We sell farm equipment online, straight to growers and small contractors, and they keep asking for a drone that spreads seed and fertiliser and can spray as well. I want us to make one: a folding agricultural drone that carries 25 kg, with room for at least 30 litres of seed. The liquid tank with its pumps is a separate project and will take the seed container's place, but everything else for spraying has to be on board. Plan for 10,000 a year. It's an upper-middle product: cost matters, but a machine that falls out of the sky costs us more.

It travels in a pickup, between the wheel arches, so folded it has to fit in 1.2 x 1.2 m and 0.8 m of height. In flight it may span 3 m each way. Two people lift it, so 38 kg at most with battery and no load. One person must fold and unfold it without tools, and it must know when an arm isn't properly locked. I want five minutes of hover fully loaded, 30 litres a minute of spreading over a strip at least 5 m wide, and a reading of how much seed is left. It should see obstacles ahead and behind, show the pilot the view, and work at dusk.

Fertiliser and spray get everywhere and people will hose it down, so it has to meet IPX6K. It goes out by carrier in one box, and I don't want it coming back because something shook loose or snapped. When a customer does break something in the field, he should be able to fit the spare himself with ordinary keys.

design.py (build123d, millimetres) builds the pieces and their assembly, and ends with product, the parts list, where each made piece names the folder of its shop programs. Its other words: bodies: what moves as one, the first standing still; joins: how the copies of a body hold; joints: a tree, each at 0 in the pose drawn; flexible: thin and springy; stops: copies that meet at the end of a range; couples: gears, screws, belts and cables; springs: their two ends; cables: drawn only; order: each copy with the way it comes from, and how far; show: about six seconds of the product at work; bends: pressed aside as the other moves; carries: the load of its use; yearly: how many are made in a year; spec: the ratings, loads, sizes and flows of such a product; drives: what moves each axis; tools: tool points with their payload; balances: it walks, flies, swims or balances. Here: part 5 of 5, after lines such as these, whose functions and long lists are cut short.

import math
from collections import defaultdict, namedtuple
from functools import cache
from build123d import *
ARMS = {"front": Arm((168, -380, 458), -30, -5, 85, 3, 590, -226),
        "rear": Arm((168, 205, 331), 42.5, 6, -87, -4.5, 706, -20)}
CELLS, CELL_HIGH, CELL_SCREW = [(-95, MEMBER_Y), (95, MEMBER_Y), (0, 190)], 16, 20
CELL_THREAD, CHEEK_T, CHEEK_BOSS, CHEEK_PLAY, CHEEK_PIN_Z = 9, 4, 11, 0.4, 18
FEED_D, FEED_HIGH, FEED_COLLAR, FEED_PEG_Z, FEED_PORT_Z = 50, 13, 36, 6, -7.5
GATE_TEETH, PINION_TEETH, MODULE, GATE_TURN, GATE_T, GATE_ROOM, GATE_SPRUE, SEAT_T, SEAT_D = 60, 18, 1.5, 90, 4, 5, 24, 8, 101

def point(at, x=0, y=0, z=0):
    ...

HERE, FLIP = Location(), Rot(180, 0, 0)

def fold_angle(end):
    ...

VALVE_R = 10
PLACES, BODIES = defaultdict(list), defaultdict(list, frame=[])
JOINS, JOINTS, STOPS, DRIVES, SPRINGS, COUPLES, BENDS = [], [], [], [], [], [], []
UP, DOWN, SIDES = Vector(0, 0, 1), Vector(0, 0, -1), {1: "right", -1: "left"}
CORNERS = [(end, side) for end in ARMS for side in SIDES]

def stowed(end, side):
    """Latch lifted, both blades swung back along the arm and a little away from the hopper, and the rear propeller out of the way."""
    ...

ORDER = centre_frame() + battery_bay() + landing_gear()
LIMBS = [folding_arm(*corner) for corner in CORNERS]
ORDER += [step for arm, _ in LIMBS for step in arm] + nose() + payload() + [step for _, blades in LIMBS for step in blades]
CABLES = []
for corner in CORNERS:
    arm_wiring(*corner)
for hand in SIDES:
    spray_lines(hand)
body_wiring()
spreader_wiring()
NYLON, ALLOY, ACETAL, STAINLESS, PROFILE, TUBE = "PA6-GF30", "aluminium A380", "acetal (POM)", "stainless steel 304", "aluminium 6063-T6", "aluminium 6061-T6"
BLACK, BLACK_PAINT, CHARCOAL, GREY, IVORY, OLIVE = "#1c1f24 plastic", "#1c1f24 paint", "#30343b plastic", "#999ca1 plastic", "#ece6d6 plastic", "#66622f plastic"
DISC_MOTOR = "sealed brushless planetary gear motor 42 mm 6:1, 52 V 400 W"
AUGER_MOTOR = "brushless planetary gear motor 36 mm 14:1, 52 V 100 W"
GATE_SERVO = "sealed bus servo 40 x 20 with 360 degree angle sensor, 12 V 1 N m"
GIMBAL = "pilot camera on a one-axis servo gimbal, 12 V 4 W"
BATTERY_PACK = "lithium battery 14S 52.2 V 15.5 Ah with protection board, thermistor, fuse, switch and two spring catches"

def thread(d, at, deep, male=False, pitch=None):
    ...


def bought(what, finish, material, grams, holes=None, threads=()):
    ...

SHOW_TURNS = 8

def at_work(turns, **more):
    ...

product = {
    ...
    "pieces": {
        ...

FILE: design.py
        "Antenna": bought("helical satellite antenna, bulkhead mount", BLACK, "ABS", 18, threads=[thread(10, HERE, 9, True, 0.75)]),
        "Stereo bar": bought("stereo camera bar, 12 V 3 W", "#14161c plastic", "aluminium", 85, "Stereo bar"),
        "Down stereo pair": bought("downward stereo camera, 12 V 3 W", BLACK, "aluminium", 55, "Down stereo pair"),
        "Radio module": bought("radio link, video processor and RTK receiver module, 52 V 8 W", "aluminium", "aluminium", 120, "Radio module"),
        "Gimbal yoke": bought(GIMBAL, BLACK, "ABS", 40, "Gimbal yoke"),
        "Pilot camera": bought(GIMBAL, CHARCOAL, "ABS", 25),
        "Load cell": bought("tension and compression load cell 100 kg, 3.3 V", "aluminium", "aluminium", 30, threads=[thread(4, Pos(0, 0, CELL_HIGH), CELL_THREAD)]),
        "Battery connector": bought("press-fit blade connector 60 V 400 A with signal contacts", BLACK, "PBT-GF30", 70),
        "Arm fuse": bought("slow surface-mount fuse 100 A 80 V", IVORY, "PBT-GF30", 4),
        "Battery": bought(BATTERY_PACK, "#55595e plastic", "PC", 6600),
        "Battery catch": bought(BATTERY_PACK, "blackened steel", "stainless spring steel 301", 10) | {"flexible": True},
        "Gear motor": bought(DISC_MOTOR, BLACK_PAINT, "steel", 460, "Gear motor"),
        "Gear motor shaft": bought(DISC_MOTOR, "stainless steel", STAINLESS, 20),
        "Auger motor": bought(AUGER_MOTOR, BLACK_PAINT, "steel", 300, "Gear motor"),
        "Auger motor shaft": bought(AUGER_MOTOR, "stainless steel", STAINLESS, 20),
        "Auger shaft": bought("ground stainless shaft 8 h9 x 155", "stainless steel", STAINLESS, 61),
        "Auger bush": bought("polymer sleeve bush 8 x 10 x 7", IVORY, ACETAL, 0.3),
        "Shaft seal": bought("rotary shaft seal 10 x 16 x 4", "black rubber", "rubber EPDM", 1),
        "Slinger": bought("rubber slinger for an 8 mm shaft, 24 x 2", "black rubber", "rubber EPDM", 1),
        "Gate servo": bought(GATE_SERVO, BLACK, "PA6", 58, "Gate servo"),
        "Gate servo output": bought(GATE_SERVO, "stainless steel", STAINLESS, 4),
        "Spreader controller": bought("potted two-channel brushless driver, 52 V 15 A, with 12 V for a servo", CHARCOAL, "aluminium", 65, "Spreader controller"),
    },
    "bodies": dict(BODIES),
    "joins": JOINS,
    "joints": JOINTS,
    "stops": STOPS,
    "couples": COUPLES,
    "springs": SPRINGS,
    "bends": BENDS,
    "drives": DRIVES,
    "tools": [{"on": "Hopper-1", "at": [0, -10, 480], "payload_kg": 25}],
    "balances": True,
    "carries": [{"on": ["Hopper-1"], "newtons": 245}],
    # Rails: 52.2 V, 145 A in hover and 360 A peak, from the battery (its own switch, fuse and precharge) over the power board and two leads of 25 mm2 to the distribution board;
    #   each other board steps it down for itself, 1 A a rail: 12 V for gate drivers and cameras, 5 V and 3.3 V for processors and sensors.
    # Rotor motors: each has a controller board, fed with 52 V and the rotors' own CAN bus by its arm harness (33 A, 90 A peak; a slow 100 A fuse and a plug at the frame, lugs at the controller);
    #   three phase leads of 6 mm2 on lugs (56 A, 111 A peak, measured and limited); no brake and no encoder.
    #   The controller reads the winding's heat from its resistance; the flight board watches heat and current, and lands at the first fault.
    # Payload board, behind a 15 A fuse: spotlights, spray valve, three load cells, both atomizer motors (3 A each, only when spraying) and the payload socket (10 A).
    #   That takes the plug of the tank's pumps, or of the spreader controller, which drives the auger motor, the disc motor and the gate servo.
    # Flight board, behind its own 2 A fuse: both radars and the radio module with its antennas (52 V 0.5 A), three cameras (12 V 0.8 A), whose video pairs run on to the radio module,
    #   and four lock sensors, which report each arm's latch shut.
    # There is no stop button: the remote stops the motors, and the battery's switch cuts every rail.
    "cables": CABLES,
    "order": ORDER,
    "show": [{"move": at_work(2), "seconds": 1.2, "steady": True},
             {"move": at_work(5, camera_tilt=90), "seconds": 1.6, "steady": True},
             {"move": at_work(SHOW_TURNS, hopper_gate=GATE_TURN, camera_tilt=0), "seconds": 1.6, "steady": True},
             {"move": {joint: at_work(SHOW_TURNS).get(joint, 0) + angle for corner in CORNERS for joint, angle in stowed(*corner).items()}, "seconds": 0.8},
             *({"move": {f"{end} {word} arm": fold_angle(end) - 1 for word in SIDES.values()}, "seconds": 0.9} for end in ARMS)],
    "spec": {"grams": 32000, "volts": 52.2,
             "loads": [{"on": f"Motor base-{k}", "newtons": 300, "way": UP} for k in (1, 3)],  # a rotor's thrust at its peak torque
             # The liquid tank and its pumps take the hopper's place for spraying; their hose is parked on the front brace.
             "flows": [{"of": "water", "in": point(at, FEED_D / 2 + VALVE_R, 0, FEED_PORT_Z + 12), "out": point(at, 7, 0, -FEED_HIGH - 13), "bore": 3} for at in PLACES["Feed ring"]]},
}
